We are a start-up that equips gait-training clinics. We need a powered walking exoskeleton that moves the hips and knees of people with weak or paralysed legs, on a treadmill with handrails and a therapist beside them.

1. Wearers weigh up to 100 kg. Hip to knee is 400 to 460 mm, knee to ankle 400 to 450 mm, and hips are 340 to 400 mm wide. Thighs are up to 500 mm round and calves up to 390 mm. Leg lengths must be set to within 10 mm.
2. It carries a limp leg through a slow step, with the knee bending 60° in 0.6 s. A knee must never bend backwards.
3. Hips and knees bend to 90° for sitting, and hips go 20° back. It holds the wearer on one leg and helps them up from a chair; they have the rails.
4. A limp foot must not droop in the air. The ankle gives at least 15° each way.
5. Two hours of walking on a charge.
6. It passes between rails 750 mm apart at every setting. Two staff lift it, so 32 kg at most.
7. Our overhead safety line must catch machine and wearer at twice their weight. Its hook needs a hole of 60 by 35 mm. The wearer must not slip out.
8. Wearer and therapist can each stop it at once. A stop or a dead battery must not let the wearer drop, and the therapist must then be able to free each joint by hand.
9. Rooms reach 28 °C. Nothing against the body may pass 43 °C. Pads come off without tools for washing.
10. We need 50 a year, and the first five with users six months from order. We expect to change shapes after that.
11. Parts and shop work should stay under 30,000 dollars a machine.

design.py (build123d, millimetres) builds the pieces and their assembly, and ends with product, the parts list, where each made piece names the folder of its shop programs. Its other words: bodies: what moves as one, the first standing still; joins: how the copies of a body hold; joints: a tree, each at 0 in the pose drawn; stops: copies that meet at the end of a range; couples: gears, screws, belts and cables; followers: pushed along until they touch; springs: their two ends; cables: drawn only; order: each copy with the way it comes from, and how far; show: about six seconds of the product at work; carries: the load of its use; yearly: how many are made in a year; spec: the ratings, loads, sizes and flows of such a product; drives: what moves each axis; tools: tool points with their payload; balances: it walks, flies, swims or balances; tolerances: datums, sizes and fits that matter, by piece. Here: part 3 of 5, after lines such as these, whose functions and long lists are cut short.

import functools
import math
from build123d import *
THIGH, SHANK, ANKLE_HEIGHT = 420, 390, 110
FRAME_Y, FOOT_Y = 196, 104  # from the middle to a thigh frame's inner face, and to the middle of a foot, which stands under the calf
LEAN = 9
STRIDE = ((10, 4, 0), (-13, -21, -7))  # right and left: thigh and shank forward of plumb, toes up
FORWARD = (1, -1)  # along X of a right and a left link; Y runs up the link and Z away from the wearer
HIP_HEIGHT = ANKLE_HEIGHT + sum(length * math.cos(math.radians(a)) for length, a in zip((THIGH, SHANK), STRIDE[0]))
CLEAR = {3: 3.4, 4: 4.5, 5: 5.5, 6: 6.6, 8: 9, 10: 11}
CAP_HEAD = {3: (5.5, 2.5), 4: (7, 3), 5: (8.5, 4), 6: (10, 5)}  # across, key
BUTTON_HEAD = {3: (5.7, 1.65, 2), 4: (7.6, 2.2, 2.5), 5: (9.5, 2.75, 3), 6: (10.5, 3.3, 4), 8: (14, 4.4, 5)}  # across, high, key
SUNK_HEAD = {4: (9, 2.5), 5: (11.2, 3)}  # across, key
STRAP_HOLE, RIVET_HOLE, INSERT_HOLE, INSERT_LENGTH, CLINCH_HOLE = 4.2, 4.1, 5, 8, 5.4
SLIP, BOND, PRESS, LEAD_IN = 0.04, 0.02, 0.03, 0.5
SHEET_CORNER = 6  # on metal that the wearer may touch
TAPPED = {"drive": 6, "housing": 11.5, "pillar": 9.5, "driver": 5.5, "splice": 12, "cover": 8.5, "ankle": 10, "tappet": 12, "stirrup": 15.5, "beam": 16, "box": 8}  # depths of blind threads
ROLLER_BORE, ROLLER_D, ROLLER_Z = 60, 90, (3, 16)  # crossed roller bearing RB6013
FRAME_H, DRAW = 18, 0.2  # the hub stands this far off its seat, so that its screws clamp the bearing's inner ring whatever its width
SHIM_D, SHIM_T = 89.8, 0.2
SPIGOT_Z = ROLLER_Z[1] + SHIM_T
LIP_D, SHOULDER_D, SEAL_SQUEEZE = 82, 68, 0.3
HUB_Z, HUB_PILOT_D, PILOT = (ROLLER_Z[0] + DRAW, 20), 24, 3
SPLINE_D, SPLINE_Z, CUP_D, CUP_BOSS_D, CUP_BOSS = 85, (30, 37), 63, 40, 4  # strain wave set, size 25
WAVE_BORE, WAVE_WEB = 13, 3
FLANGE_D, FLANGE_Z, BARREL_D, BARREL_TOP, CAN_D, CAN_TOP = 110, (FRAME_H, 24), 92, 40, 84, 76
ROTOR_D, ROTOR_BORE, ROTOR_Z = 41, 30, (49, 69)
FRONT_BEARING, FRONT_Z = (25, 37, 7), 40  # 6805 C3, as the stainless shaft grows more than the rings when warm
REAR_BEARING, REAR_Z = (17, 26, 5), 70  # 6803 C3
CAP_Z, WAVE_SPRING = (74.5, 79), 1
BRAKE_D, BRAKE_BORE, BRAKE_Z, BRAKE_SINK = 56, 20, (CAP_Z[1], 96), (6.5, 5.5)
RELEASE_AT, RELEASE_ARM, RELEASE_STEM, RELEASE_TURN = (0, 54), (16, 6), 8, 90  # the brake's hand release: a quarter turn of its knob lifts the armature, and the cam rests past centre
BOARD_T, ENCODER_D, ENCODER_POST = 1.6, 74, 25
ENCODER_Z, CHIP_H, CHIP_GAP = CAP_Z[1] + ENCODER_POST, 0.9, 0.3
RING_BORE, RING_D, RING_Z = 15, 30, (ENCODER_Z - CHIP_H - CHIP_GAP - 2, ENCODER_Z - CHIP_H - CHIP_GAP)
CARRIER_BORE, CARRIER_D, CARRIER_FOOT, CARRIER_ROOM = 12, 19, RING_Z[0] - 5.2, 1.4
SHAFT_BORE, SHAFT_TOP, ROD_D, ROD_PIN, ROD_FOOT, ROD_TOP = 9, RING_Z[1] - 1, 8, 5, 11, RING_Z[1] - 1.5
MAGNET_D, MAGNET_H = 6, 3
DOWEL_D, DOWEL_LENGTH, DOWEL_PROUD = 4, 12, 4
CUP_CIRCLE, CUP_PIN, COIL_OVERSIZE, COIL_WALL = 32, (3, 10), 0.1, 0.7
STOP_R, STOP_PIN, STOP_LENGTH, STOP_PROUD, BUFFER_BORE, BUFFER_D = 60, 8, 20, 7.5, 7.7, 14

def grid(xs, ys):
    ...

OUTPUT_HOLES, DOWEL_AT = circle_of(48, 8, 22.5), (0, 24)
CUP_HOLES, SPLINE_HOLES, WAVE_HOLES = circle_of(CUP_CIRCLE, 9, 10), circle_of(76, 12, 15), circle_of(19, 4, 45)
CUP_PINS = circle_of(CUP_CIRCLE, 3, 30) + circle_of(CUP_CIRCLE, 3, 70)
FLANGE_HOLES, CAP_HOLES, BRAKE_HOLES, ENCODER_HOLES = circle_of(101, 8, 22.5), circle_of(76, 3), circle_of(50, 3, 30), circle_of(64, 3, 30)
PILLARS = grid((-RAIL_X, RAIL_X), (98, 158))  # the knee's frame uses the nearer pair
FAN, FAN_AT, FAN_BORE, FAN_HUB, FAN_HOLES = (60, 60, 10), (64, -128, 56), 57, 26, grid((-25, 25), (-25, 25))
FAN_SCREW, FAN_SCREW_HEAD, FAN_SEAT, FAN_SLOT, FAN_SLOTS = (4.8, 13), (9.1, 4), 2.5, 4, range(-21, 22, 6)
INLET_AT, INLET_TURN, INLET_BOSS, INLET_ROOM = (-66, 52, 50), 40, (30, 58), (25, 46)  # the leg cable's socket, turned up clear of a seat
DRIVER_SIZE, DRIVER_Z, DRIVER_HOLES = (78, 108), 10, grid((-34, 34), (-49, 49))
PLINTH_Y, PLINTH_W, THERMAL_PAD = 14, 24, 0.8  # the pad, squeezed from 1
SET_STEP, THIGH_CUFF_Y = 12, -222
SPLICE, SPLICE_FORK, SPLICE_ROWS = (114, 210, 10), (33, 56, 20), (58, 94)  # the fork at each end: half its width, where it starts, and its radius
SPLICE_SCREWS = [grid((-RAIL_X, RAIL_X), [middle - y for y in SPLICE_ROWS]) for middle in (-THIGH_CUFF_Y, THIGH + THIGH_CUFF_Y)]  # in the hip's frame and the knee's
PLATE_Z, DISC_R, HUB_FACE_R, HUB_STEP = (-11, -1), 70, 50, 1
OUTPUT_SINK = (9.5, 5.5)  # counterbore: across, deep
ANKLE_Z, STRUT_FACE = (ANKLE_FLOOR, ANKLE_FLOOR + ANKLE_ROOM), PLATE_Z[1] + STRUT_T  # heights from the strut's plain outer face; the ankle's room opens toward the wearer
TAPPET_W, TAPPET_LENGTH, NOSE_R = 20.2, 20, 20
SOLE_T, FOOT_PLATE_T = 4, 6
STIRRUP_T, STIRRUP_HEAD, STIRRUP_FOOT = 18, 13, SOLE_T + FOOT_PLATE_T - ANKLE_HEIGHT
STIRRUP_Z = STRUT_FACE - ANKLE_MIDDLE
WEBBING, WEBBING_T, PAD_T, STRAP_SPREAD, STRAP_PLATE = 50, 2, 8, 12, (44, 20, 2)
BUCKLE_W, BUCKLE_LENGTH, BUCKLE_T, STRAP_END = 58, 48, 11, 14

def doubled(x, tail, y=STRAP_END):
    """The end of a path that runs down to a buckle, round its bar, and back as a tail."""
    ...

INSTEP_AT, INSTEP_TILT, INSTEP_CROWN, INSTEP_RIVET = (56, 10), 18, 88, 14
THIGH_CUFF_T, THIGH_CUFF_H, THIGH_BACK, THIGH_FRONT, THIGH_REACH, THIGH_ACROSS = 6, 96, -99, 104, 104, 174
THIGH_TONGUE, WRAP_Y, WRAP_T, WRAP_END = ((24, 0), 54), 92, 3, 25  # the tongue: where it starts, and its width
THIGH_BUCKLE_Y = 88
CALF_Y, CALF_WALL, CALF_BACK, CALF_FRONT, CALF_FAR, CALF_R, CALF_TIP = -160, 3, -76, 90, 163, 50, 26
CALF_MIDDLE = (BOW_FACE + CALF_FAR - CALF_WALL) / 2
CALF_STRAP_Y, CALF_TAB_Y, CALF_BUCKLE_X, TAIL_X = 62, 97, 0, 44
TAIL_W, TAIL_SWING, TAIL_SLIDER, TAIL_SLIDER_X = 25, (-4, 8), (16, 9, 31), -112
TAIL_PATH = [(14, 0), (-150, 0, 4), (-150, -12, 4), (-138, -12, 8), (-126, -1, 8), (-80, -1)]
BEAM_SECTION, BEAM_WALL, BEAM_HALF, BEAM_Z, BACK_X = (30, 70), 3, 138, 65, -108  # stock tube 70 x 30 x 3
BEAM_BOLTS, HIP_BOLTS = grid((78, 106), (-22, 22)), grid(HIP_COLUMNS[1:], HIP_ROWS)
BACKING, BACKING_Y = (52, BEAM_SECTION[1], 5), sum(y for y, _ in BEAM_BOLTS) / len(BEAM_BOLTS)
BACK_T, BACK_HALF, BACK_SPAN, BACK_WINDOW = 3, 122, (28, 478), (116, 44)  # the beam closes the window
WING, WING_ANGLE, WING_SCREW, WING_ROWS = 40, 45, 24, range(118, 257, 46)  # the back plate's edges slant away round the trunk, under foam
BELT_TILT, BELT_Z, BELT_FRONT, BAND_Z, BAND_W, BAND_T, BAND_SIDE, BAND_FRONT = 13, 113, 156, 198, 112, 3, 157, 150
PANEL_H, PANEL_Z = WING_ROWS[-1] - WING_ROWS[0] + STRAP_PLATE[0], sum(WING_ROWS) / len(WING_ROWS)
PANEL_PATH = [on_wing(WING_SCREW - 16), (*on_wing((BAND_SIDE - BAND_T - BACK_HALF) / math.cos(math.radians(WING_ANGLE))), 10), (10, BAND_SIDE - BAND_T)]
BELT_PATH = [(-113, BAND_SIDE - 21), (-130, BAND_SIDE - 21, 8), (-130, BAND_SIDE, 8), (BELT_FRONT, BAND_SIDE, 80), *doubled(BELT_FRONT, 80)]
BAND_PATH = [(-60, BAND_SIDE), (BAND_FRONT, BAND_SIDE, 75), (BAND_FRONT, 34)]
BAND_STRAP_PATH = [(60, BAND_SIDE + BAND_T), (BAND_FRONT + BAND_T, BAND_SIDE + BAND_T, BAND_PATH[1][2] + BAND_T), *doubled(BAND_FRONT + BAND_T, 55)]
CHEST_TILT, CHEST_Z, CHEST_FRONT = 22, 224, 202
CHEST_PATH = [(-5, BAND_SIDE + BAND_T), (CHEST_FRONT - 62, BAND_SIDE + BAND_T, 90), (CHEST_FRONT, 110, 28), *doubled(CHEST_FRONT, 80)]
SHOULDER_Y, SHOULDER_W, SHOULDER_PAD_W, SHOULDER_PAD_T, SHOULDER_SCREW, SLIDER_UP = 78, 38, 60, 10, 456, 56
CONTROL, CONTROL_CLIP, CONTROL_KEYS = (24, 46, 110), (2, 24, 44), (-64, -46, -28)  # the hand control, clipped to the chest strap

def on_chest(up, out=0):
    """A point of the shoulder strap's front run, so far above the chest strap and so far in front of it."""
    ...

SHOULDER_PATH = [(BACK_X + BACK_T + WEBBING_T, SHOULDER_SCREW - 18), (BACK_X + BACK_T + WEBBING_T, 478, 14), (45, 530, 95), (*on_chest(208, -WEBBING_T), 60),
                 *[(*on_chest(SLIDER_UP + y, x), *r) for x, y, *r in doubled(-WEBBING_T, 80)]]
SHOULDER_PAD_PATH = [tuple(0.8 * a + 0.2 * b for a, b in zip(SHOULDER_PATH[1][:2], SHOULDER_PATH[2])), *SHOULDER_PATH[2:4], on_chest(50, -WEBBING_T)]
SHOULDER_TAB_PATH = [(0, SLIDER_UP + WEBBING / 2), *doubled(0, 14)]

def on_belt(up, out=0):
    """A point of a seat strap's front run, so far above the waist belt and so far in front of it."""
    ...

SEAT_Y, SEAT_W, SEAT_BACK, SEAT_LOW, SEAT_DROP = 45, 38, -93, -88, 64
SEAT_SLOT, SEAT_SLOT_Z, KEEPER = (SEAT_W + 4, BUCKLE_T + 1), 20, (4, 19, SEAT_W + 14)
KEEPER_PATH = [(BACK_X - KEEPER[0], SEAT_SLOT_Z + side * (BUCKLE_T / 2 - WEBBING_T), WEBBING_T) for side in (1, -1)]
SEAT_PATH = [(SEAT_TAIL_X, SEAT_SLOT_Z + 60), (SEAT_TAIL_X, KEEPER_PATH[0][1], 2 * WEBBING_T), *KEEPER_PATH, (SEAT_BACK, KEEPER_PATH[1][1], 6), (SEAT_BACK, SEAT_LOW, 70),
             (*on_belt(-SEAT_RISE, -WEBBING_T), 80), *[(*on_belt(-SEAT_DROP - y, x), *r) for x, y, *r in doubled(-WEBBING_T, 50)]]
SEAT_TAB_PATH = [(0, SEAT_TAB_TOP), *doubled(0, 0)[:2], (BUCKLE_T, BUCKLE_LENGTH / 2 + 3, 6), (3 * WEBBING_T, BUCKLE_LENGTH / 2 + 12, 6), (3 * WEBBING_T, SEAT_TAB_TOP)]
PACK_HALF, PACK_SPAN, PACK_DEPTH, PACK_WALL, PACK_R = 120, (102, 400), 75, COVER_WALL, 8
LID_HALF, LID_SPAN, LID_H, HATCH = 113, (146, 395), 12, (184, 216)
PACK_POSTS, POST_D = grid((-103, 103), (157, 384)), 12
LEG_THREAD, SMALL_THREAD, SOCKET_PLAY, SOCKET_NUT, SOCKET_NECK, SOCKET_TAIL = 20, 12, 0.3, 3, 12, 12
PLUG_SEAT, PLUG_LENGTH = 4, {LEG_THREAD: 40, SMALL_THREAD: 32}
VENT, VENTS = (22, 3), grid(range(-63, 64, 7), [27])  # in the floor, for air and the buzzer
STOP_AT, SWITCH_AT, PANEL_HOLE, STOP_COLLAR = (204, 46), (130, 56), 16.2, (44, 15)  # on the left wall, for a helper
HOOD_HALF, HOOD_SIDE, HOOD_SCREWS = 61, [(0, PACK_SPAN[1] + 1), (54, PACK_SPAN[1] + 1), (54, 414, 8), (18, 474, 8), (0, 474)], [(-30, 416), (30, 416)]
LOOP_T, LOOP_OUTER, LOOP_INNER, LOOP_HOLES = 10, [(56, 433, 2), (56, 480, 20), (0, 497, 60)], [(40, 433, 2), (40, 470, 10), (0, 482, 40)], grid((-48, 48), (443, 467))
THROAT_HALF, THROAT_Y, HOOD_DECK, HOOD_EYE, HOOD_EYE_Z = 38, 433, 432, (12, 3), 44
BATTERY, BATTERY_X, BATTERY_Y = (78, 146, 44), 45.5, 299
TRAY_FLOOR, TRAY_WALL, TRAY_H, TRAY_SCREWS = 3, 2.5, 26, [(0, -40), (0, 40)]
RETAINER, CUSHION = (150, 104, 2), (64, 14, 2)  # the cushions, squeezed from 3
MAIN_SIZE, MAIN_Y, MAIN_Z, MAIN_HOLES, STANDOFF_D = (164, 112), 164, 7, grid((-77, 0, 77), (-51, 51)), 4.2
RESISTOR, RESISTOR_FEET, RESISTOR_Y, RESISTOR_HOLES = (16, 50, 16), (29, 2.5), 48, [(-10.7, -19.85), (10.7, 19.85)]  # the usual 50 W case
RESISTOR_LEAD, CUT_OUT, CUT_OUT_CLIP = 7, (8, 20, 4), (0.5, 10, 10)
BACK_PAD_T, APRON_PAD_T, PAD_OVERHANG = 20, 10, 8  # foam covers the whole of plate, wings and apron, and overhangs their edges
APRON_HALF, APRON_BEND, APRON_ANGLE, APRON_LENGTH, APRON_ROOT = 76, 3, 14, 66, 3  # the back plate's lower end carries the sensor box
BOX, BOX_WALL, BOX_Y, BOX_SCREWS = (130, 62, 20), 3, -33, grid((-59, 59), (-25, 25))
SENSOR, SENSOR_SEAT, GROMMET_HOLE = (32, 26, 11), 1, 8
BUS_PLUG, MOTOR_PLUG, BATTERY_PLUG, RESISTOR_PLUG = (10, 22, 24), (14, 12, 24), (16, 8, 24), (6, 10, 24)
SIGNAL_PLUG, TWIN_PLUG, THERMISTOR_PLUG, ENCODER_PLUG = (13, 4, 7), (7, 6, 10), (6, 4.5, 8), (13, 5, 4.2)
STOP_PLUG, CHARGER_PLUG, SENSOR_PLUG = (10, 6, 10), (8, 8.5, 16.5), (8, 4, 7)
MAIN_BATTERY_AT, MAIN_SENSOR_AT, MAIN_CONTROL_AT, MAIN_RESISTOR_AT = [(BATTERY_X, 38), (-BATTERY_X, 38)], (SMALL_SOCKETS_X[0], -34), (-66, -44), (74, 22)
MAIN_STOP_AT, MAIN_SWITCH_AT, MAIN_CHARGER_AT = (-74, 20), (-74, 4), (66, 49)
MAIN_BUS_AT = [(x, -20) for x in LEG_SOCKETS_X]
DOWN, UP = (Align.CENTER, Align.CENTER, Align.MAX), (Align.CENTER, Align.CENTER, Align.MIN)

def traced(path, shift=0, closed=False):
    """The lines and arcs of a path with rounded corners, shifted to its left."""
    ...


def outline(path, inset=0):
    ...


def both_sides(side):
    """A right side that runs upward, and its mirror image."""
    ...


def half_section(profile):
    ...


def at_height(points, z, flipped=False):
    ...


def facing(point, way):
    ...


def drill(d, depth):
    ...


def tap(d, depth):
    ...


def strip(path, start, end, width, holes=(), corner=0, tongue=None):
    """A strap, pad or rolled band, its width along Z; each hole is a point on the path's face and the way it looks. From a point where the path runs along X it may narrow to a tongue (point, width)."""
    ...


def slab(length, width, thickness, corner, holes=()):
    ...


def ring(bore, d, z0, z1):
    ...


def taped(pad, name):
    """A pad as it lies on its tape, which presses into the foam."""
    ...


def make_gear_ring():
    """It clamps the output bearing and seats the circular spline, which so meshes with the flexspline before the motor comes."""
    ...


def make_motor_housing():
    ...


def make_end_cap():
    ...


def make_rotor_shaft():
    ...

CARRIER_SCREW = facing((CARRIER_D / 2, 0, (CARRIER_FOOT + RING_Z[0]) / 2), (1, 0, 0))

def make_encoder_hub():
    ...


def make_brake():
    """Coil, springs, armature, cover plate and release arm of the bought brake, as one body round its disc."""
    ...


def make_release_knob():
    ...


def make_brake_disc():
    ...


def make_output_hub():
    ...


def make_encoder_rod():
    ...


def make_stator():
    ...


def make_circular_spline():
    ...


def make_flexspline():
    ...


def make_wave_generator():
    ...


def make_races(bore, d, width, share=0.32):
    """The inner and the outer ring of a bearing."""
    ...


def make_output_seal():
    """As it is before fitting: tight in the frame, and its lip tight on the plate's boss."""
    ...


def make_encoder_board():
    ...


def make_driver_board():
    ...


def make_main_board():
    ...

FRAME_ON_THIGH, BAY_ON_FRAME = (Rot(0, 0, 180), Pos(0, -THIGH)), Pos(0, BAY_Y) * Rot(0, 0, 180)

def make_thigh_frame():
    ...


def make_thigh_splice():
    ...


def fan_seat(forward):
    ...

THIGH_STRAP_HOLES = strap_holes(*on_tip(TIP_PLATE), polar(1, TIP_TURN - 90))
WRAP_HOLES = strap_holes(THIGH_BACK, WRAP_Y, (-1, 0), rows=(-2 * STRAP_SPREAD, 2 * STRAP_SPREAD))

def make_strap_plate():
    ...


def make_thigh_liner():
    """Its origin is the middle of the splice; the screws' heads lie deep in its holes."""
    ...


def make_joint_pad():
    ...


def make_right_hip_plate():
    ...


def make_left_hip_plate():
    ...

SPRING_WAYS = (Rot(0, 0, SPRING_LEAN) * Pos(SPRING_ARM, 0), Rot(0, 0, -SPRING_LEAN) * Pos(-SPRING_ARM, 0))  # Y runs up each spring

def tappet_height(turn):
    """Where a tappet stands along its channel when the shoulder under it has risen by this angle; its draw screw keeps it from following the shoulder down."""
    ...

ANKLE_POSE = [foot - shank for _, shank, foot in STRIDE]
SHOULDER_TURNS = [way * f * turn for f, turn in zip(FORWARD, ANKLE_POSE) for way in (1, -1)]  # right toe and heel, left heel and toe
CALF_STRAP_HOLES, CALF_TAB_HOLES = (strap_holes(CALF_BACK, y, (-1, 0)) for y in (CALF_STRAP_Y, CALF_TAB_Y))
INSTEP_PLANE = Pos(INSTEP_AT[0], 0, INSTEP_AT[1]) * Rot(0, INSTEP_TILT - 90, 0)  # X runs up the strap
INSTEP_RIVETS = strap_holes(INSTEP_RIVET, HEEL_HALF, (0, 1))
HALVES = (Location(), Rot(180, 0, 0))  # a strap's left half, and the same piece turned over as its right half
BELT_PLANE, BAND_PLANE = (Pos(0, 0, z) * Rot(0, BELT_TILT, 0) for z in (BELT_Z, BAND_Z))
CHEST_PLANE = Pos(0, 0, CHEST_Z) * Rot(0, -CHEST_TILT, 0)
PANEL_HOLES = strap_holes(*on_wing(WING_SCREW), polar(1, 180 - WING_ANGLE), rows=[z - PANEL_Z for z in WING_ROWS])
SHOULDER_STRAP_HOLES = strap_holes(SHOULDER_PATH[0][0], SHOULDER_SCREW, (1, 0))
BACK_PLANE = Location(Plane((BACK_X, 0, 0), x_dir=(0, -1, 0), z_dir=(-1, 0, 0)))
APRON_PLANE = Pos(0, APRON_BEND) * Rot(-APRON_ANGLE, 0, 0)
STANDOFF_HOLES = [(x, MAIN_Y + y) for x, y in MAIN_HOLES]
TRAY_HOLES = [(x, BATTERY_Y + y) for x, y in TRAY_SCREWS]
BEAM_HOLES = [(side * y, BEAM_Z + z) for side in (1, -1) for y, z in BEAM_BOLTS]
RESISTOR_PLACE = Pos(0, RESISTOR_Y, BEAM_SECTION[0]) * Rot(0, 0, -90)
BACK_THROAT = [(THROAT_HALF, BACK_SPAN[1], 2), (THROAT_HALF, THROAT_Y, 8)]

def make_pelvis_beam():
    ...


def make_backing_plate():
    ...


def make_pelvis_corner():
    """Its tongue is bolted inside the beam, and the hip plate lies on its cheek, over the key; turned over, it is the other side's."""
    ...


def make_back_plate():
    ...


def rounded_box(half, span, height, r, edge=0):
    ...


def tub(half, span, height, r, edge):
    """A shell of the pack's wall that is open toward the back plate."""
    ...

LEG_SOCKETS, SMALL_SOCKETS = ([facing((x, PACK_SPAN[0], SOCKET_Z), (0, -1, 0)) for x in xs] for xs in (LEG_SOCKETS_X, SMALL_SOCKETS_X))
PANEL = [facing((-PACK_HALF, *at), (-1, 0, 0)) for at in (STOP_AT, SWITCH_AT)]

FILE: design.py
def make_pack_shell():
    with BuildPart() as part:
        add(tub(PACK_HALF, PACK_SPAN, PACK_DEPTH, PACK_R, 4))
        with Locations(*PACK_POSTS):
            Cylinder(POST_D / 2, PACK_DEPTH - 1, align=UP)
        with Locations(*[((x + math.copysign(PACK_HALF - 1, x)) / 2, y) for x, y in PACK_POSTS]):
            Box(PACK_HALF - 1 - PACK_POSTS[-1][0], PACK_WALL, PACK_DEPTH - 2, align=UP)
        with BuildSketch(Plane.XY.offset(PACK_DEPTH)):
            with Locations((0, sum(LID_SPAN) / 2)):
                RectangleRounded(*HATCH, 6)
        extrude(amount=-PACK_WALL, mode=Mode.SUBTRACT)
        with Locations(*at_height(PACK_POSTS, PACK_DEPTH), *at_height(PACK_POSTS, 0, flipped=True)):
            drill(INSERT_HOLE, INSERT_LENGTH + 3)
        for places, d in ((LEG_SOCKETS, LEG_THREAD), (SMALL_SOCKETS, SMALL_THREAD)):
            with Locations(*places):
                drill(d + SOCKET_PLAY, PACK_WALL)
        add(PANEL[0] * ring(STOP_COLLAR[0] - 2 * PACK_WALL, STOP_COLLAR[0], -1, STOP_COLLAR[1]))
        with Locations(*PANEL):
            drill(PANEL_HOLE, PACK_WALL)
        with BuildSketch(Plane.XZ.offset(-PACK_SPAN[0])):
            with Locations(*VENTS):
                SlotOverall(*VENT, rotation=90)
        extrude(amount=-PACK_WALL, mode=Mode.SUBTRACT)
    return part.part


def make_pack_lid():
    with BuildPart() as part:
        add(tub(LID_HALF, LID_SPAN, LID_H, PACK_R, 3.5))
        with Locations(*PACK_POSTS):
            Cylinder(POST_D / 2, LID_H - 1, align=UP)
        with BuildSketch():  # slots toward the middle take up the shrinkage, and their flanks bear on the inserts
            with Locations(*[Location((x, y), math.degrees(math.atan2(y - sum(LID_SPAN) / 2, x))) for x, y in PACK_POSTS]):
                SlotOverall(CLEAR[5], CLEAR[4])
        extrude(amount=LID_H, mode=Mode.SUBTRACT)
        with Locations(*at_height(PACK_POSTS, LID_H)):
            drill(9.5, 1)
    return part.part


def make_top_hood():
    """A low deck between two cheeks, which leave the lifting loop free; an eye on its rear edge guides a lead."""
    side, cheek = [(y, z, *r) for z, y, *r in HOOD_SIDE[::-1]], LOOP_OUTER[0][0] + 0.5
    with BuildPart() as room:
        extrude(Plane.YZ * outline([(y, z or -2 * PACK_WALL, *r) for y, z, *r in side], PACK_WALL), cheek, both=True)
        split(bisect_by=Plane.XZ.offset(PACK_WALL - HOOD_DECK))
    with BuildPart() as part:
        extrude(Plane.YZ * outline(side), HOOD_HALF, both=True)
        fillet([e for e in part.edges() if abs(abs(e.center().X) - HOOD_HALF) < 0.01 and e.center().Z > 1 and e.center().Y > HOOD_SIDE[0][1] + 1], 4)
        with Locations((0, HOOD_DECK)):
            Box(2 * cheek, 100, 200, align=(Align.CENTER, Align.MIN, Align.CENTER), mode=Mode.SUBTRACT)
        with Locations((0, HOOD_DECK, HOOD_EYE_Z)):
            Torus(*HOOD_EYE, rotation=(0, 90, 0))
        add(room.part, mode=Mode.SUBTRACT)
        with Locations(*HOOD_SCREWS):
            Cylinder(POST_D / 2, 20, align=UP)
        with Locations(*[(x, (HOOD_SIDE[0][1] + HOOD_DECK) / 2) for x, _ in HOOD_SCREWS]):
            Box(PACK_WALL, HOOD_DECK - HOOD_SIDE[0][1] - 2, 20, align=UP)
        with Locations(*at_height(HOOD_SCREWS, 0, flipped=True)):
            drill(INSERT_HOLE, INSERT_LENGTH + 3)
    return part.part


def loop_plan():
    return outline([*LOOP_OUTER, *both_sides(LOOP_OUTER[:2])[2:], *both_sides(LOOP_INNER[:2])[:1:-1], *LOOP_INNER[::-1]])


def make_lifting_loop():
    with BuildPart() as part:
        extrude(loop_plan(), LOOP_T, dir=(0, 0, 1))
        chamfer([e for e in part.edges() if e.bounding_box().size.Z < 0.01], 1.5)
        with Locations(*at_height(LOOP_HOLES, LOOP_T)):
            drill(6, LOOP_T)
    return part.part


TRAY_TOP = TRAY_FLOOR + BATTERY[2] + CUSHION[2]

def make_battery_tray():
    well = (BATTERY[0] + 1, BATTERY[1] + 1)
    with BuildPart() as part:
        with BuildSketch():
            RectangleRounded(2 * BATTERY_X + well[0] + 2 * TRAY_WALL, well[1] + 2 * TRAY_WALL, 6)
        extrude(amount=TRAY_H)
        with Locations(*TRAY_SCREWS):
            Cylinder(POST_D / 2 - 0.5, TRAY_TOP, align=UP)
        with BuildSketch(Plane.XY.offset(TRAY_FLOOR)):
            with Locations((-BATTERY_X, 0), (BATTERY_X, 0)):
                RectangleRounded(*well, 4)
        extrude(amount=TRAY_H, mode=Mode.SUBTRACT)
        with BuildSketch():
            with Locations((-BATTERY_X, 0), (BATTERY_X, 0)):
                RectangleRounded(well[0] - 24, well[1] - 24, 6)
        extrude(amount=TRAY_FLOOR, mode=Mode.SUBTRACT)
        with BuildSketch():
            SlotOverall(2 * TRAY_SCREWS[1][1] - POST_D - 2, 2 * (BATTERY_X - TRAY_WALL) - well[0], rotation=90)
        extrude(amount=TRAY_H, mode=Mode.SUBTRACT)
        with Locations(*at_height(TRAY_SCREWS, TRAY_TOP), *at_height(TRAY_SCREWS, 0, flipped=True)):
            drill(INSERT_HOLE, INSERT_LENGTH + 3)
    return part.part


def make_battery_retainer():
    with BuildPart() as part:
        with BuildSketch():
            RectangleRounded(*RETAINER[:2], 8)
            with Locations((-BATTERY_X + 5, 0), (BATTERY_X - 5, 0)):
                RectangleRounded(44, 72, 8, mode=Mode.SUBTRACT)
            with Locations(*TRAY_SCREWS):
                Circle(CLEAR[4] / 2, mode=Mode.SUBTRACT)
        extrude(amount=RETAINER[2])
    return part.part


def box_room():
    with BuildSketch() as sketch:
        Rectangle(BOX[0] - 2 * BOX_WALL, BOX[1] - 2 * BOX_WALL)
        with Locations(*[(x + math.copysign(5, x), y + math.copysign(5, y)) for x, y in BOX_SCREWS]):
            Rectangle(20, 20, mode=Mode.SUBTRACT)
        fillet(sketch.vertices(), 3.5)
    return sketch.sketch


def sensor_seat():
    """Its flanks line the sensor up with the trunk."""
    with BuildSketch() as sketch:
        RectangleRounded(SENSOR[0] + 8, SENSOR[1] + 0.1, 3.5)
    return sketch.sketch


GROMMET_AT = facing((-BOX[0] / 2, 0, 9), (-1, 0, 0))


def make_sensor_box():
    with BuildPart() as part:
        with BuildSketch():
            RectangleRounded(*BOX[:2], 6)
        extrude(amount=BOX[2])
        chamfer(part.edges().group_by(Axis.Z)[-1], 1.5)
        extrude(box_room(), BOX[2] - BOX_WALL, dir=(0, 0, 1), mode=Mode.SUBTRACT)
        extrude(Pos(0, 0, BOX[2] - BOX_WALL) * sensor_seat(), SENSOR_SEAT, dir=(0, 0, 1), mode=Mode.SUBTRACT)
        with Locations(*at_height(BOX_SCREWS, 0, flipped=True)):
            tap(3, TAPPED["box"])
        with Locations((0, 0, BOX[2])):
            drill(CLEAR[4], BOX_WALL)
        with Locations(GROMMET_AT):
            drill(GROMMET_HOLE, BOX_WALL)
    return part.part


PAD_MITRE = math.ceil((BACK_T + BACK_PAD_T) * math.tan(math.radians(WING_ANGLE / 2)))  # back pad and wing pad each end so far from the bend, where their faces meet


def make_back_pad():
    side = [(BACK_HALF - PAD_MITRE, BACK_SPAN[0] - PAD_OVERHANG, SHEET_CORNER), (BACK_HALF - PAD_MITRE, BACK_SPAN[1], SHEET_CORNER), *BACK_THROAT]
    with BuildPart() as part:
        extrude(outline(both_sides(side)), BACK_PAD_T, dir=(0, 0, 1))
    return taped(part.part, "Back pad")


def make_wing_pad():
    return taped(slab(WING + PAD_OVERHANG - PAD_MITRE, BACK_SPAN[1] - BACK_SPAN[0] + 2 * PAD_OVERHANG, BACK_PAD_T, SHEET_CORNER), "Wing pad")


def make_apron_pad():
    return taped(slab(2 * (APRON_HALF + PAD_OVERHANG), APRON_LENGTH + PAD_OVERHANG, APRON_PAD_T, SHEET_CORNER + PAD_OVERHANG), "Apron pad")


def make_side_panel():
    return strip(PANEL_PATH, 0, BAND_T, PANEL_H, PANEL_HOLES)


def make_seat_strap():
    return strip(SEAT_PATH, 0, -WEBBING_T, SEAT_W)


def make_seat_tab():
    return strip(SEAT_TAB_PATH, 0, WEBBING_T, SEAT_W)


def make_waist_belt():
    return strip(BELT_PATH, 0, WEBBING_T, WEBBING)


def make_torso_band():
    return strip(BAND_PATH, 0, BAND_T, BAND_W)


def make_band_strap():
    return strip(BAND_STRAP_PATH, 0, WEBBING_T, WEBBING)


def make_chest_strap():
    return strip(CHEST_PATH, 0, WEBBING_T, WEBBING)


def make_shoulder_strap():
    return strip(SHOULDER_PATH, 0, WEBBING_T, SHOULDER_W, SHOULDER_STRAP_HOLES)


def make_shoulder_pad():
    return taped(strip(SHOULDER_PAD_PATH, 0, -SHOULDER_PAD_T, SHOULDER_PAD_W), "Shoulder pad")


def make_shoulder_tab():
    return strip(SHOULDER_TAB_PATH, 0, WEBBING_T, SHOULDER_W)


# ================================================================ bought parts
def make_cap_screw(d, length):
    head, key = CAP_HEAD[d]
    with BuildPart() as part:
        revolve(half_section([(0, -length), (d / 2, -length, 0.12 * d), (d / 2, 0), (head / 2, 0), (head / 2, d, 0.1 * d), (0, d)]))
        with BuildSketch(Plane.XY.offset(d)):
            RegularPolygon(key / 2, 6, major_radius=False)
        extrude(amount=-0.55 * d, mode=Mode.SUBTRACT)
    return part.part


def make_button_screw(d, length):
    head, high, key = BUTTON_HEAD[d]
    with BuildPart() as part:
        revolve(half_section([(0, -length), (d / 2, -length, 0.12 * d), (d / 2, 0), (head / 2, 0), (head / 2, 0.15 * high), (0.42 * head, 0.55 * high), (0.22 * head, high), (0, high)]))
        with BuildSketch(Plane.XY.offset(high)):
            RegularPolygon(key / 2, 6, major_radius=False)
        extrude(amount=-0.6 * high, mode=Mode.SUBTRACT)
    return part.part


def make_sunk_screw(d, length):
    head, key = SUNK_HEAD[d]
    with BuildPart() as part:
        revolve(half_section([(0, -length), (d / 2, -length, 0.1 * d), (d / 2, 0.02 + (d - head) / 2), (head / 2 - 0.02, 0), (0, 0)]))
        with BuildSketch():
            RegularPolygon(key / 2, 6, major_radius=False)
        extrude(amount=-0.45 * d, mode=Mode.SUBTRACT)
    return part.part


def make_set_screw(d, length):
    with BuildPart() as part:
        revolve(half_section([(0, -length), (d / 2, -length, 0.12 * d), (d / 2, 0), (0, 0)]))
        with BuildSketch():
            RegularPolygon(d / 4, 6, major_radius=False)
        extrude(amount=-0.4 * d, mode=Mode.SUBTRACT)
    return part.part


def make_fan_screw():
    (d, length), (head, high) = FAN_SCREW, FAN_SCREW_HEAD
    with BuildPart() as part:
        revolve(half_section([(0, -length), (0.5, -length), (d / 2, 0.8 * d - length), (d / 2, 0), (head / 2, 0), (head / 2, high, 1.5), (0, high)]))
        with BuildSketch(Plane.XY.offset(high)):
            Rectangle(d, 1)
            Rectangle(1, d)
        extrude(amount=-high / 2, mode=Mode.SUBTRACT)
    return part.part


def make_fan():
    with BuildPart() as part:
        with BuildSketch():
            RectangleRounded(*FAN[:2], 4)
            Circle(FAN_BORE / 2, mode=Mode.SUBTRACT)
            Circle(FAN_HUB / 2)
            with Locations(*FAN_HOLES):
                Circle(0.4 * FAN_SCREW[0], mode=Mode.SUBTRACT)
        extrude(amount=-FAN[2])
        with Locations((0, 0, -FAN[2])):
            Box(FAN_BORE + 1, 3, 1.5, align=UP)
            Box(3, FAN_BORE + 1, 1.5, align=UP)
    return part.part


def make_rivet(grip):
    with BuildPart() as part:
        revolve(half_section([(0, -grip - 2.4), (2.2, -grip - 1.7), (3.5, -grip), (2, -grip), (2, 0), (3.5, 0), (2.2, 1.7), (0, 2.4)]))
    return part.part


def make_dowel(d, length):
    with BuildPart() as part:
        revolve(half_section([(0, 0), (d / 2, 0, d / 10), (d / 2, length, d / 10), (0, length)]))
    return part.part


def make_coiled_pin(d, length):
    r = (d + COIL_OVERSIZE) / 2
    with BuildPart() as part:
        revolve(half_section([(r - COIL_WALL, 0), (r, 0, d / 10), (r, length, d / 10), (r - COIL_WALL, length)]))
    return part.part


def make_nut(d, across, high):
    with BuildPart() as part:
        with BuildSketch():
            RegularPolygon(across / 2, 6, major_radius=False)
            Circle(d / 2, mode=Mode.SUBTRACT)
        extrude(amount=high)
    return part.part


def make_post(d, across, length, stud, depth):
    """A hexagon spacer, male below and female above."""
    with BuildPart() as part:
        with BuildSketch():
            RegularPolygon(across / 2, 6, major_radius=False)
        extrude(amount=length)
        Cylinder(d / 2, stud, align=DOWN)
        with Locations((0, 0, length)):
            drill(d, depth)
    return part.part


def make_clinch_nut():
    with BuildPart() as part:
        revolve(half_section([(2, -0.9), (CLINCH_HOLE / 2, -0.9), (CLINCH_HOLE / 2, 0), (3.95, 0), (3.95, 2), (2, 2)]))
    return part.part


def make_socket(d):
    """It goes in from behind its panel, whose face is z = 0, and takes its nut outside."""
    flange = -PACK_WALL - 2.5
    with BuildPart() as part:
        revolve(half_section([(0, -SOCKET_TAIL), (d / 2 - 2, -SOCKET_TAIL), (d / 2 - 2, flange), (d / 2 + 2, flange), (d / 2 + 2, -PACK_WALL), (d / 2, -PACK_WALL), (d / 2, SOCKET_NECK, LEAD_IN), (0, SOCKET_NECK)]))
    return part.part


def make_cable_plug(d):
    """Coupling ring, body and strain relief."""
    end = PLUG_LENGTH[d]
    with BuildPart() as part:
        revolve(half_section([(0, SOCKET_NECK), (d / 2, SOCKET_NECK), (d / 2, PLUG_SEAT), (d / 2 + 2, PLUG_SEAT, LEAD_IN), (d / 2 + 2, 17, LEAD_IN), (d / 2, 17), (d / 2, end - 9), (0.3 * d, end), (0, end)]))
    return part.part


def make_resistor():
    with BuildPart() as part:
        Box(*RESISTOR, align=UP)
        with Locations(*[(math.copysign(RESISTOR_FEET[0] / 4, x), y) for x, y in RESISTOR_HOLES]):
            Box(RESISTOR_FEET[0] / 2, 10, RESISTOR_FEET[1], align=UP)
        with Locations(*at_height(RESISTOR_HOLES, RESISTOR_FEET[1])):
            drill(3.2, RESISTOR_FEET[1])
            Cylinder(3.1, RESISTOR[2], align=UP, mode=Mode.SUBTRACT)
        with Locations((0, 0, RESISTOR[2] / 2)):
            Cylinder(1.5, RESISTOR[1] + 2 * RESISTOR_LEAD, rotation=(90, 0, 0))
    return part.part


def make_thermal_fuse():
    """It lies on z = 0, and its clip grips the resistor's flanks."""
    leaf, wide, long = CUT_OUT_CLIP
    with BuildPart() as part:
        with Locations((0, 0, leaf)):
            Box(RESISTOR[0] + 2 * leaf, wide, long, align=DOWN)
        Box(RESISTOR[0], wide, long, align=DOWN, mode=Mode.SUBTRACT)
        Box(*CUT_OUT, align=UP)
    return part.part


def make_hand_control():
    """Its back lies at x = 0, and its clip hooks over a strap whose middle is z = 0."""
    top, (leaf, wide, long) = WEBBING / 2 + 2.5, CONTROL_CLIP
    with BuildPart() as part:
        with Locations((0, 0, top)):
            Box(*CONTROL, align=(Align.MIN, Align.CENTER, Align.MAX))
        fillet(part.edges().filter_by(Axis.X), 8)
        with Locations((-WEBBING_T - leaf, 0, top)):
            Box(WEBBING_T + leaf, wide, 2.5, align=(Align.MIN, Align.CENTER, Align.MAX))
            Box(leaf, wide, long, align=(Align.MIN, Align.CENTER, Align.MAX))
        with Locations(facing((CONTROL[0], 0, top - 22), (1, 0, 0))):
            Cylinder(7, 8, align=UP)
            with Locations((0, 0, 8)):
                Cone(15, 12, 9, align=UP)
        with Locations(*[facing((CONTROL[0], 0, z), (1, 0, 0)) for z in CONTROL_KEYS]):
            Cylinder(6.5, 2, align=UP)
    return part.part


def make_panel_switch(knob_d, knob_h):
    """A switch for a hole of 16 mm: bezel and knob above the panel, thread and contacts below."""
    with BuildPart() as part:
        revolve(half_section([(0, -28), (7, -28), (7, -12), (8, -12), (8, 0), (10, 0), (10, 3), (7, 3), (7, knob_h / 2), (knob_d / 2, knob_h / 2), (knob_d / 2, knob_h, knob_h / 4), (0, knob_h)]))
    return part.part


def make_grommet():
    with BuildPart() as part:
        revolve(half_section([(2, -BOX_WALL - 1.5), (5.5, -BOX_WALL - 1.5), (5.5, -BOX_WALL), (GROMMET_HOLE / 2, -BOX_WALL), (GROMMET_HOLE / 2, 0), (5.5, 0), (5.5, 1.5), (2, 1.5)]))
    return part.part


def make_sensor():
    with BuildPart() as part:
        Box(*SENSOR, align=DOWN)
        drill(4, 9)
    return part.part


def bar_slot(width):
    """The way of a strap round a buckle's bar."""
    return strip([(0, BUCKLE_LENGTH), *doubled(0, BUCKLE_LENGTH)], 0, WEBBING_T, width + 2)


def make_buckle(width, catch=True):
    """A side-release buckle, shut, or a slider without the catch; its back lies at x = 0, and Y runs along the strap."""
    with BuildPart() as part:
        Box(BUCKLE_T, BUCKLE_LENGTH, width + BUCKLE_W - WEBBING, align=(Align.MIN, Align.CENTER, Align.CENTER))
        fillet(part.edges().filter_by(Axis.X), 2)
        for half in HALVES:
            add(half * bar_slot(width), mode=Mode.SUBTRACT)
        for side in (1, -1) if catch else ():
            with Locations((0, 0, side * ((width + BUCKLE_W - WEBBING) / 2 + 5))):
                Cylinder(10, 2 * BUCKLE_T, rotation=(0, 90, 0), mode=Mode.SUBTRACT)
    return part.part


def make_keeper():
    """A slide with three bars; its face lies at x = 0, and the strap goes round the middle bar."""
    way = Pos(-BACK_X, -SEAT_SLOT_Z) * strip([(0, KEEPER_PATH[0][1]), *KEEPER_PATH, (0, KEEPER_PATH[1][1])], 0, -WEBBING_T, SEAT_W + 2)
    with BuildPart() as part:
        Box(*KEEPER, align=(Align.MAX, Align.CENTER, Align.CENTER))
        fillet(part.edges().filter_by(Axis.X), 4)
        add(way, mode=Mode.SUBTRACT)
    return part.part


def make_tail_slider():
    way = Pos(-TAIL_SLIDER_X, 0) * strip(TAIL_PATH, 0, -WEBBING_T, TAIL_W + 1)
    with BuildPart() as part:
        Box(*TAIL_SLIDER)
        fillet(part.edges().filter_by(Axis.Y), 2)
        add(way, mode=Mode.SUBTRACT)
    return part.part


def make_plug(wide, deep, high):
    """A keyed plug in its socket, with its latch."""
    with BuildPart() as part:
        Box(wide, deep, high / 2, align=UP)
        Box(wide - 1, deep - 1, high, align=UP)
        with Locations((0, 0, high / 4)):
            Box(wide / 3, deep + 1, high / 2, align=UP)
    return part.part


def make_block(*size):
    with BuildPart() as part:
        Box(*size, align=UP)
    return part.part


# ================================================================ where the links stand
TRUNK = Pos(0, 0, HIP_HEIGHT) * Rot(0, LEAN, 0)
BACK = TRUNK * BACK_PLANE
SIDES = [Location(Plane((0, -f * FRAME_Y, HIP_HEIGHT), x_dir=(f, 0, 0), z_dir=(0, -f, 0))) for f in FORWARD]
HIPS = [side * Rot(0, 0, -f * LEAN) for side, f in zip(SIDES, FORWARD)]
THIGHS = [side * Rot(0, 0, f * pose[0]) for side, f, pose in zip(SIDES, FORWARD, STRIDE)]
KNEES = [at * Pos(0, -THIGH) * Rot(0, 0, f * (pose[1] - pose[0])) for at, f, pose in zip(THIGHS, FORWARD, STRIDE)]
ANKLES = [at * Pos(0, -SHANK) for at in KNEES]
FEET = [at * Rot(0, 0, f * turn) for at, f, turn in zip(ANKLES, FORWARD, ANKLE_POSE)]
DRIVES = [at * place for at in THIGHS for place in FRAME_ON_THIGH]  # right hip and knee, left hip and knee
OUTPUTS = [HIPS[0], KNEES[0], HIPS[1], KNEES[1]]
BAYS = [at * BAY_ON_FRAME for at in DRIVES]
SPLICES = [at * Pos(0, THIGH_CUFF_Y, -SPLICE[2]) for at in THIGHS]
FANS = [at * fan_seat(f) for at, f in zip(THIGHS, FORWARD)]
STRUTS = [at * Pos(0, 0, STRUT_FACE) * Rot(0, 180, 0) for at in ANKLES]
TAPPETS = [at * way * Pos(0, tappet_height(SHOULDER_TURNS[2 * leg + k]), STIRRUP_Z) for leg, at in enumerate(ANKLES) for k, way in enumerate(SPRING_WAYS)]
SPRING_FEET = [at * facing((0, TAPPET_LENGTH, 0), (0, 1, 0)) for at in TAPPETS]


def level(links, y, z, upright=False):
    """A frame across each link, with X forward: Y looks toward the other leg, or else Z looks up."""
    return [at * Location(Plane((0, y, z), x_dir=(f, 0, 0), z_dir=(0, 1 if upright else f, 0))) for at, f in zip(links, FORWARD)]


THIGH_CUFFS, CALF_CUFFS = level(THIGHS, THIGH_CUFF_Y, -SPLICE[2]), level(KNEES, CALF_Y, PLATE_Z[0])
SHINS = [at * Pos(f * CALF_FRONT, 0) for at, f in zip(KNEES, FORWARD)]
SHINS = level(SHINS, CALF_Y, PLATE_Z[0] - CALF_MIDDLE, upright=True)
HEELS = level(FEET, STIRRUP_FOOT, FOOT_Y - FRAME_Y, upright=True)
TURNED = [HALVES[1], HALVES[0]]
PLATES = [at * Pos(0, 0, -FOOT_PLATE_T / 2) * half for at, half in zip(HEELS, TURNED)]
SOLES = [at * Pos(0, 0, -FOOT_PLATE_T - SOLE_T / 2) * half for at, half in zip(HEELS, TURNED)]
INSTEPS = [at * INSTEP_PLANE * half for at in HEELS for half in HALVES]
PULL_LOOPS = [at * Pos(TAIL_X, CALF_FAR + BUCKLE_T) * Rot(0, -f * (90 + swing), 0) for at, f, swing in zip(CALF_CUFFS, FORWARD, TAIL_SWING)]
SHOULDERS, SEATS = ([TRUNK * Pos(0, -f * y) * Rot(90, 0, 0) for f in FORWARD] for y in (SHOULDER_Y, SEAT_Y))
SEAT_BUCKLES = [at * Pos(*on_belt(-SEAT_DROP, -WEBBING_T)) * Rot(0, 0, -BELT_TILT) for at in SEATS]
WINGS = [BACK * Pos(f * BACK_HALF, sum(BACK_SPAN) / 2) * Rot(0, f * WING_ANGLE, 0) * Pos(f * (WING + PAD_OVERHANG + PAD_MITRE) / 2, 0) for f in FORWARD]
SIDE_PANELS = [TRUNK * Pos(0, 0, PANEL_Z) * half for half in TURNED]
BELTS, BANDS, CHESTS = ([TRUNK * plane * half for half in TURNED] for plane in (BELT_PLANE, BAND_PLANE, CHEST_PLANE))
BUCKLES = [BANDS[1] * Pos(BAND_FRONT + BAND_T, 0), CHESTS[1] * Pos(CHEST_FRONT, 0), *[at * Pos(THIGH_FRONT, THIGH_BUCKLE_Y) for at in THIGH_CUFFS],
           *[at * Pos(CALF_BUCKLE_X, CALF_FAR) * Rot(0, 0, 90) for at in CALF_CUFFS], *[at * Pos(INSTEP_CROWN, 0) for at in INSTEPS[::2]]]
SLIDERS = [at * Pos(*on_chest(SLIDER_UP, -WEBBING_T)) * Rot(0, 0, CHEST_TILT) for at in SHOULDERS]
CONTROL_FLAT = traced(CHEST_PATH, WEBBING_T)[2]
HAND_CONTROL = CHESTS[1] * Location(Plane(CONTROL_FLAT @ 0.5, x_dir=Vector(0, 0, 1).cross(CONTROL_FLAT % 0.5), z_dir=(0, 0, 1)))
APRON, TRAY, MAIN = BACK * APRON_PLANE, BACK * Pos(0, BATTERY_Y), BACK * Pos(0, MAIN_Y, MAIN_Z)
SENSOR_BOX, DUMP = APRON * Pos(0, BOX_Y), BACK * RESISTOR_PLACE
INLETS = [at * Rot(0, 0, -f * INLET_TURN) * facing((f * INLET_AT[0], *INLET_AT[1:]), (-f, 0, 0)) for at, f in zip(THIGHS, FORWARD)]
LEG_PORTS, SMALL_PORTS = [BACK * at for at in LEG_SOCKETS] + INLETS, [BACK * at for at in SMALL_SOCKETS]
ENCODERS = [at * Pos(0, 0, ENCODER_Z + BOARD_T) * Rot(0, 180, 0) for at in DRIVES]


def each(places, piece, spots=(Location(),)):
    """A copy at every spot of every place."""
    return [place * spot * piece for place in places for spot in spots]


def lift(z):
    return [Pos(0, 0, z)]


def heads(holes, outside):
    """Where the heads of screws or rivets lie, on what covers the holes."""
    return [facing(point, way) * Pos(0, 0, outside) for point, way in holes]


def plates(holes, outside):
    """Where a strap plate lies on each pair of holes."""
    return [Location(Plane((Vector(a) + Vector(b)) / 2, x_dir=(0, 0, 1), z_dir=way)) * Pos(0, 0, outside) for (a, way), (b, _) in zip(holes[::2], holes[1::2])]


# Strap ends: the frames, their holes, and how far the strap's face stands out of its path
HARNESS_ENDS = [(SIDE_PANELS, [(PANEL_HOLES, BAND_T)]), (SHOULDERS, [(SHOULDER_STRAP_HOLES, 0)])]
THIGH_ENDS, CALF_ENDS, INSTEP_ENDS = [(THIGH_CUFFS, [(THIGH_STRAP_HOLES, WEBBING_T), (WRAP_HOLES, WRAP_T)])], [(CALF_CUFFS, [(CALF_STRAP_HOLES + CALF_TAB_HOLES, WEBBING_T)])], [(INSTEPS, [(INSTEP_RIVETS, WEBBING_T)])]


def on_ends(ends, what, above=0):
    return [at * spot for frames, rows in ends for at in frames for holes, face in rows for spot in what(holes, face + above)]


CLINCH_NUTS = [at * spot * Rot(180, 0, 0) for (frames, [(holes, _)]), depth in zip(HARNESS_ENDS, (BACK_T, BACK_T + WEBBING_T)) for at in frames for spot in heads(holes, -depth)]
COVER_PILLARS = [at * spot for j, at in enumerate(DRIVES) for spot in at_height(PILLARS[::1 + j % 2], FRAME_H)]
PADS = {  # where each pad lies, for its tape
    "Back pad": [BACK * Pos(0, 0, -BACK_T - BACK_PAD_T)], "Wing pad": [at * Pos(0, 0, -BACK_T - BACK_PAD_T) for at in WINGS],
    "Apron pad": [APRON * Pos(0, -(APRON_LENGTH + PAD_OVERHANG) / 2, -BACK_T - APRON_PAD_T)], "Shoulder pad": SHOULDERS,
    "Joint pad": [at * Pos(0, 0, PLATE_Z[0] - PAD_T) for at in OUTPUTS], "Thigh liner": [at * turn for at in SPLICES for turn in (Rot(0, 180, 0), Rot(180, 0, 0))],
    "Thigh pad": THIGH_CUFFS, "Calf pad": CALF_CUFFS, "Shin pad": SHINS}


if __name__ == "__main__":
    roller_inner, roller_outer = make_races(ROLLER_BORE, ROLLER_D, ROLLER_Z[1] - ROLLER_Z[0], 0.49)
    front_inner, front_outer = make_races(*FRONT_BEARING)
    rear_inner, rear_outer = make_races(*REAR_BEARING)
    insert, cover_screw = ring(4, INSERT_HOLE, -INSERT_LENGTH, 0), make_button_screw(4, 10)
    assembly = Compound(children=[
        BACK * make_back_plate(),  # Back plate-1
        TRUNK * Pos(BACK_X - BEAM_SECTION[0] / 2, 0, BEAM_Z) * make_pelvis_beam(),  # Pelvis beam-1
        *each([TRUNK * Pos(0, 0, BEAM_Z)], make_pelvis_corner(), TURNED),  # Pelvis corner
        *each([BACK], make_backing_plate(), at_height(grid((BACKING_Y, -BACKING_Y), [BEAM_Z]), -BACK_T, flipped=True)),  # Backing plate
        *each([BACK], make_button_screw(6, 25), at_height(BEAM_HOLES, -BACK_T - BACKING[2], flipped=True)),  # Beam screw
        HIPS[0] * make_right_hip_plate(),  # Right hip plate-1
        HIPS[1] * make_left_hip_plate(),  # Left hip plate-1
        *[at * Pos(f * x, BEAM_Z + z, PLATE_Z[1]) * screw for screw in [make_button_screw(8, 25)] for at, f in zip(HIPS, FORWARD) for x, z in HIP_BOLTS],  # Hip bolt
        BACK * make_pack_shell(),  # Pack shell-1
        BACK * Pos(0, 0, PACK_DEPTH) * make_pack_lid(),  # Pack lid-1
        BACK * make_top_hood(),  # Top hood-1
        TRAY * make_battery_tray(),  # Battery tray-1
        *each([BACK], insert, at_height(PACK_POSTS, PACK_DEPTH) + at_height(PACK_POSTS + HOOD_SCREWS + TRAY_HOLES, 0, flipped=True) + at_height(TRAY_HOLES, TRAY_TOP)),  # Pack insert
        *each([BACK], make_button_screw(4, 10), at_height(PACK_POSTS + HOOD_SCREWS + TRAY_HOLES, -BACK_T, flipped=True) + at_height(TRAY_HOLES, TRAY_TOP + RETAINER[2])),  # Pack screw
        *each([BACK], make_button_screw(4, 16), at_height(PACK_POSTS, PACK_DEPTH + LID_H - 1)),  # Lid screw
        *each([TRAY], rounded_box(BATTERY[0] / 2, (-BATTERY[1] / 2, BATTERY[1] / 2), BATTERY[2], 5), at_height([(BATTERY_X, 0), (-BATTERY_X, 0)], TRAY_FLOOR)),  # Battery
        *each([TRAY], make_block(*CUSHION), at_height(grid((-42, 42), (-44, 44)), TRAY_TOP - CUSHION[2])),  # Battery cushion
        TRAY * Pos(0, 0, TRAY_TOP) * make_battery_retainer(),  # Battery retainer-1
        *each([BACK], ring(3, STANDOFF_D, 0, BACK_T + MAIN_Z), at_height(STANDOFF_HOLES, -BACK_T)),  # Standoff
        MAIN * make_main_board(),  # Main board-1
        *each([MAIN], make_button_screw(3, 6), at_height(MAIN_HOLES, BOARD_T)),  # Main board screw
        *each([MAIN], make_plug(*BATTERY_PLUG), at_height(MAIN_BATTERY_AT, BOARD_T)),  # Battery plug
        *each([MAIN], make_plug(*BUS_PLUG), at_height(MAIN_BUS_AT, BOARD_T)),  # Leg plug
        MAIN * Pos(*MAIN_STOP_AT, BOARD_T) * make_plug(*STOP_PLUG),  # Stop plug-1

        MAIN * Pos(*MAIN_SWITCH_AT, BOARD_T) * make_plug(*TWIN_PLUG),  # Switch plug-1
        MAIN * Pos(*MAIN_CHARGER_AT, BOARD_T) * make_plug(*CHARGER_PLUG),  # Charger plug-1
        MAIN * Pos(*MAIN_SENSOR_AT, BOARD_T) * make_plug(*SENSOR_PLUG),  # Sensor plug-1
        MAIN * Pos(*MAIN_CONTROL_AT, BOARD_T) * make_plug(*SIGNAL_PLUG),  # Control plug-1
        *each([MAIN], make_plug(*RESISTOR_PLUG), at_height([MAIN_RESISTOR_AT], BOARD_T)),  # Resistor plug
        DUMP * make_resistor(),  # Braking resistor-1
        DUMP * Pos(0, 0, RESISTOR[2]) * make_thermal_fuse(),  # Thermal fuse-1
        *each([DUMP], make_button_screw(3, 6), at_height(RESISTOR_HOLES, RESISTOR_FEET[1])),  # Resistor screw
        BACK * PANEL[0] * make_panel_switch(30, 22),  # Stop button-1
        BACK * PANEL[1] * make_panel_switch(15, 7),  # Main switch-1
        *each([BACK * at for at in PANEL], make_nut(16, 19, 3), lift(-PACK_WALL - 3)),  # Switch nut
        *each(LEG_PORTS, make_socket(LEG_THREAD)),  # Leg socket
        *each(LEG_PORTS, make_nut(LEG_THREAD, 24, SOCKET_NUT)),  # Leg socket nut
        *each(LEG_PORTS, make_cable_plug(LEG_THREAD)),  # Leg cable plug
        SMALL_PORTS[0] * make_socket(SMALL_THREAD),  # Sensor socket-1
        SMALL_PORTS[1] * make_socket(SMALL_THREAD),  # Signal socket-1
        SMALL_PORTS[2] * make_socket(SMALL_THREAD),  # Charging socket-1
        SMALL_PORTS[3] * make_socket(SMALL_THREAD),  # Resistor socket-1
        SMALL_PORTS[3] * make_cable_plug(SMALL_THREAD),  # Resistor cable plug-1
        *each(SMALL_PORTS, make_nut(SMALL_THREAD, 16, SOCKET_NUT)),  # Small socket nut
        SMALL_PORTS[0] * make_cable_plug(SMALL_THREAD),  # Sensor cable plug-1
        SMALL_PORTS[1] * make_cable_plug(SMALL_THREAD),  # Signal cable plug-1
        BACK * make_lifting_loop(),  # Lifting loop-1
        *each([BACK], make_button_screw(6, 12), at_height(LOOP_HOLES, -BACK_T, flipped=True)),  # Loop screw
        SENSOR_BOX * make_sensor_box(),  # Sensor box-1
        SENSOR_BOX * Pos(0, 0, BOX[2] - BOX_WALL + SENSOR_SEAT) * make_sensor(),  # Inertial sensor-1
        SENSOR_BOX * Pos(0, 0, BOX[2]) * make_button_screw(4, 10),  # Sensor screw-1
        SENSOR_BOX * GROMMET_AT * make_grommet(),  # Grommet-1
        *each([SENSOR_BOX], make_button_screw(3, 10), at_height(BOX_SCREWS, -BACK_T, flipped=True)),  # Box screw
        BACK * Pos(0, 0, -BACK_T - BACK_PAD_T) * make_back_pad(),  # Back pad-1
        *each(WINGS, make_wing_pad(), lift(-BACK_T - BACK_PAD_T)),  # Wing pad
        APRON * Pos(0, -(APRON_LENGTH + PAD_OVERHANG) / 2, -BACK_T - APRON_PAD_T) * make_apron_pad(),  # Apron pad-1
        *each(SIDE_PANELS, make_side_panel()),  # Side panel
        *each(BELTS, make_waist_belt()),  # Waist belt
        BELTS[1] * Pos(BELT_FRONT, 0) * make_buckle(WEBBING),  # Belt buckle-1
        *each(SEATS, make_seat_strap()),  # Seat strap
        *each(SEATS, make_keeper(), [Pos(BACK_X, SEAT_SLOT_Z)]),  # Seat keeper
        *each(SEAT_BUCKLES, make_seat_tab()),  # Seat tab
        *each(SEAT_BUCKLES, make_buckle(SEAT_W)),  # Seat buckle
        *each(BANDS, make_torso_band()),  # Torso band
        *each(BANDS, make_band_strap()),  # Band strap
        *each(CHESTS, make_chest_strap()),  # Chest strap
        *each(SHOULDERS, make_shoulder_strap()),  # Shoulder strap
        *each(SHOULDERS, make_shoulder_pad()),  # Shoulder pad
        *each(SLIDERS, make_shoulder_tab(), HALVES[1:]),  # Shoulder tab
        *each(SLIDERS, make_buckle(SHOULDER_W, catch=False)),  # Shoulder slider
        *each(BUCKLES, make_buckle(WEBBING)),  # Side buckle
        HAND_CONTROL * make_hand_control(),  # Hand control-1
        *each(on_ends(HARNESS_ENDS + THIGH_ENDS + CALF_ENDS + INSTEP_ENDS, plates), make_strap_plate()),  # Strap plate
        *each(on_ends(HARNESS_ENDS + THIGH_ENDS, heads, STRAP_PLATE[2]), make_button_screw(4, 10)),  # Strap screw
        *each(CLINCH_NUTS, make_clinch_nut()),  # Strap nut

        *each(DRIVES, make_thigh_frame()),  # Thigh frame
        *each(SPLICES, make_thigh_splice()),  # Thigh splice
        *each([at * spot for j, at in enumerate(DRIVES) for spot in at_height(SPLICE_SCREWS[j % 2], -SPLICE[2], flipped=True)], make_button_screw(6, 20)),  # Splice screw
        *each(SPLICES, make_thigh_liner(), [Rot(0, 180, 0), Rot(180, 0, 0)]),  # Thigh liner
        *each(OUTPUTS, make_joint_pad(), lift(PLATE_Z[0] - PAD_T)),  # Joint pad
        *each(DRIVES, make_dowel(STOP_PIN, STOP_LENGTH), [Pos(0, STOP_R, -STOP_PROUD)]),  # Stop pin
        *each(DRIVES, ring(BUFFER_BORE, BUFFER_D, -STOP_PROUD, 0), [Pos(0, STOP_R)]),  # Stop buffer
        *each(DRIVES, roller_outer, lift(ROLLER_Z[0])),  # Output bearing outer
        *each(OUTPUTS, roller_inner, lift(ROLLER_Z[0])),  # Output bearing inner
        *each(DRIVES, make_output_seal()),  # Output seal
        *each(OUTPUTS, make_output_hub()),  # Output hub
        *each(OUTPUTS, make_dowel(DOWEL_D, DOWEL_LENGTH), at_height([DOWEL_AT], HUB_Z[0] - DOWEL_PROUD)),  # Hub dowel
        *each(OUTPUTS, make_cap_screw(5, 20), at_height(OUTPUT_HOLES, PLATE_Z[0] + OUTPUT_SINK[1], flipped=True)),  # Output screw
        *each(OUTPUTS, make_encoder_rod()),  # Encoder rod
        *each(OUTPUTS, ring(0, MAGNET_D, 0, MAGNET_H), lift(ROD_TOP - MAGNET_H)),  # Joint magnet
        *each(OUTPUTS, make_flexspline()),  # Flexspline
        *each(OUTPUTS, make_coiled_pin(*CUP_PIN), at_height(CUP_PINS, HUB_Z[1] + CUP_BOSS - CUP_PIN[1])),  # Flexspline pin
        *each(OUTPUTS, make_cap_screw(4, 12), at_height(CUP_HOLES, HUB_Z[1] + CUP_BOSS)),  # Flexspline screw
        *each(DRIVES, make_circular_spline()),  # Circular spline
        *each(DRIVES, make_cap_screw(3, 55), at_height(SPLINE_HOLES, CAP_Z[1])),  # Spline screw
        *each(DRIVES, make_wave_generator()),  # Wave generator
        *each(DRIVES, make_cap_screw(3, 8), at_height(WAVE_HOLES, SPLINE_Z[1] - WAVE_WEB, flipped=True)),  # Wave screw
        *each(DRIVES, ring(LIP_D, SHIM_D, ROLLER_Z[1], SPIGOT_Z)),  # Bearing shim
        *each(DRIVES, make_gear_ring()),  # Gear ring
        *each(DRIVES, make_motor_housing()),  # Motor housing
        *each(DRIVES, make_cap_screw(4, 16), at_height(FLANGE_HOLES, FLANGE_Z[1])),  # Housing screw
        *each(DRIVES, make_stator()),  # Stator
        *each(DRIVES, ring(ROTOR_BORE, ROTOR_D, *ROTOR_Z)),  # Rotor
        *each(DRIVES, make_rotor_shaft()),  # Rotor shaft
        *each(DRIVES, front_inner, lift(FRONT_Z)),  # Front bearing inner
        *each(DRIVES, front_outer, lift(FRONT_Z)),  # Front bearing outer
        *each(DRIVES, rear_inner, lift(REAR_Z)),  # Rear bearing inner
        *each(DRIVES, rear_outer, lift(REAR_Z)),  # Rear bearing outer
        *each(DRIVES, ring(21.5, REAR_BEARING[1] - 0.4, 0, WAVE_SPRING), lift(REAR_Z + REAR_BEARING[2])),  # Preload washer
        *each(DRIVES, make_end_cap()),  # End cap
        *each(DRIVES, make_cap_screw(3, 8), at_height(CAP_HOLES, CAP_Z[1])),  # End cap screw
        *each(DRIVES, make_brake()),  # Brake
        *each(DRIVES, make_brake_disc()),  # Brake disc
        *each(DRIVES, make_release_knob(), [Pos(*RELEASE_AT)]),  # Release knob
        *each(DRIVES, make_cap_screw(3, 16), at_height(BRAKE_HOLES, BRAKE_Z[1] - BRAKE_SINK[1])),  # Brake screw
        *each(DRIVES, ring(RING_BORE, RING_D, *RING_Z)),  # Encoder ring
        *each(DRIVES, make_encoder_hub()),  # Encoder hub
        *each(DRIVES, make_set_screw(3, 3), [CARRIER_SCREW * Pos(0, 0, 3 - (CARRIER_D - CARRIER_BORE + SLIP) / 2)]),  # Encoder set screw
        *each(DRIVES, make_post(3, 5, ENCODER_POST, 4, 7), at_height(ENCODER_HOLES, CAP_Z[1])),  # Encoder spacer
        *each(ENCODERS, make_encoder_board()),  # Encoder board
        *each(DRIVES, make_button_screw(3, 6), at_height(ENCODER_HOLES, ENCODER_Z + BOARD_T)),  # Encoder screw
        *each(BAYS, make_block(DRIVER_SIZE[0] - 4, PLINTH_W, THERMAL_PAD), [Pos(0, PLINTH_Y, DRIVER_Z - THERMAL_PAD)]),  # Thermal pad
        *each(BAYS, make_driver_board(), lift(DRIVER_Z)),  # Driver board
        *each(BAYS, make_button_screw(3, 6), at_height(DRIVER_HOLES, DRIVER_Z + BOARD_T)),  # Driver screw
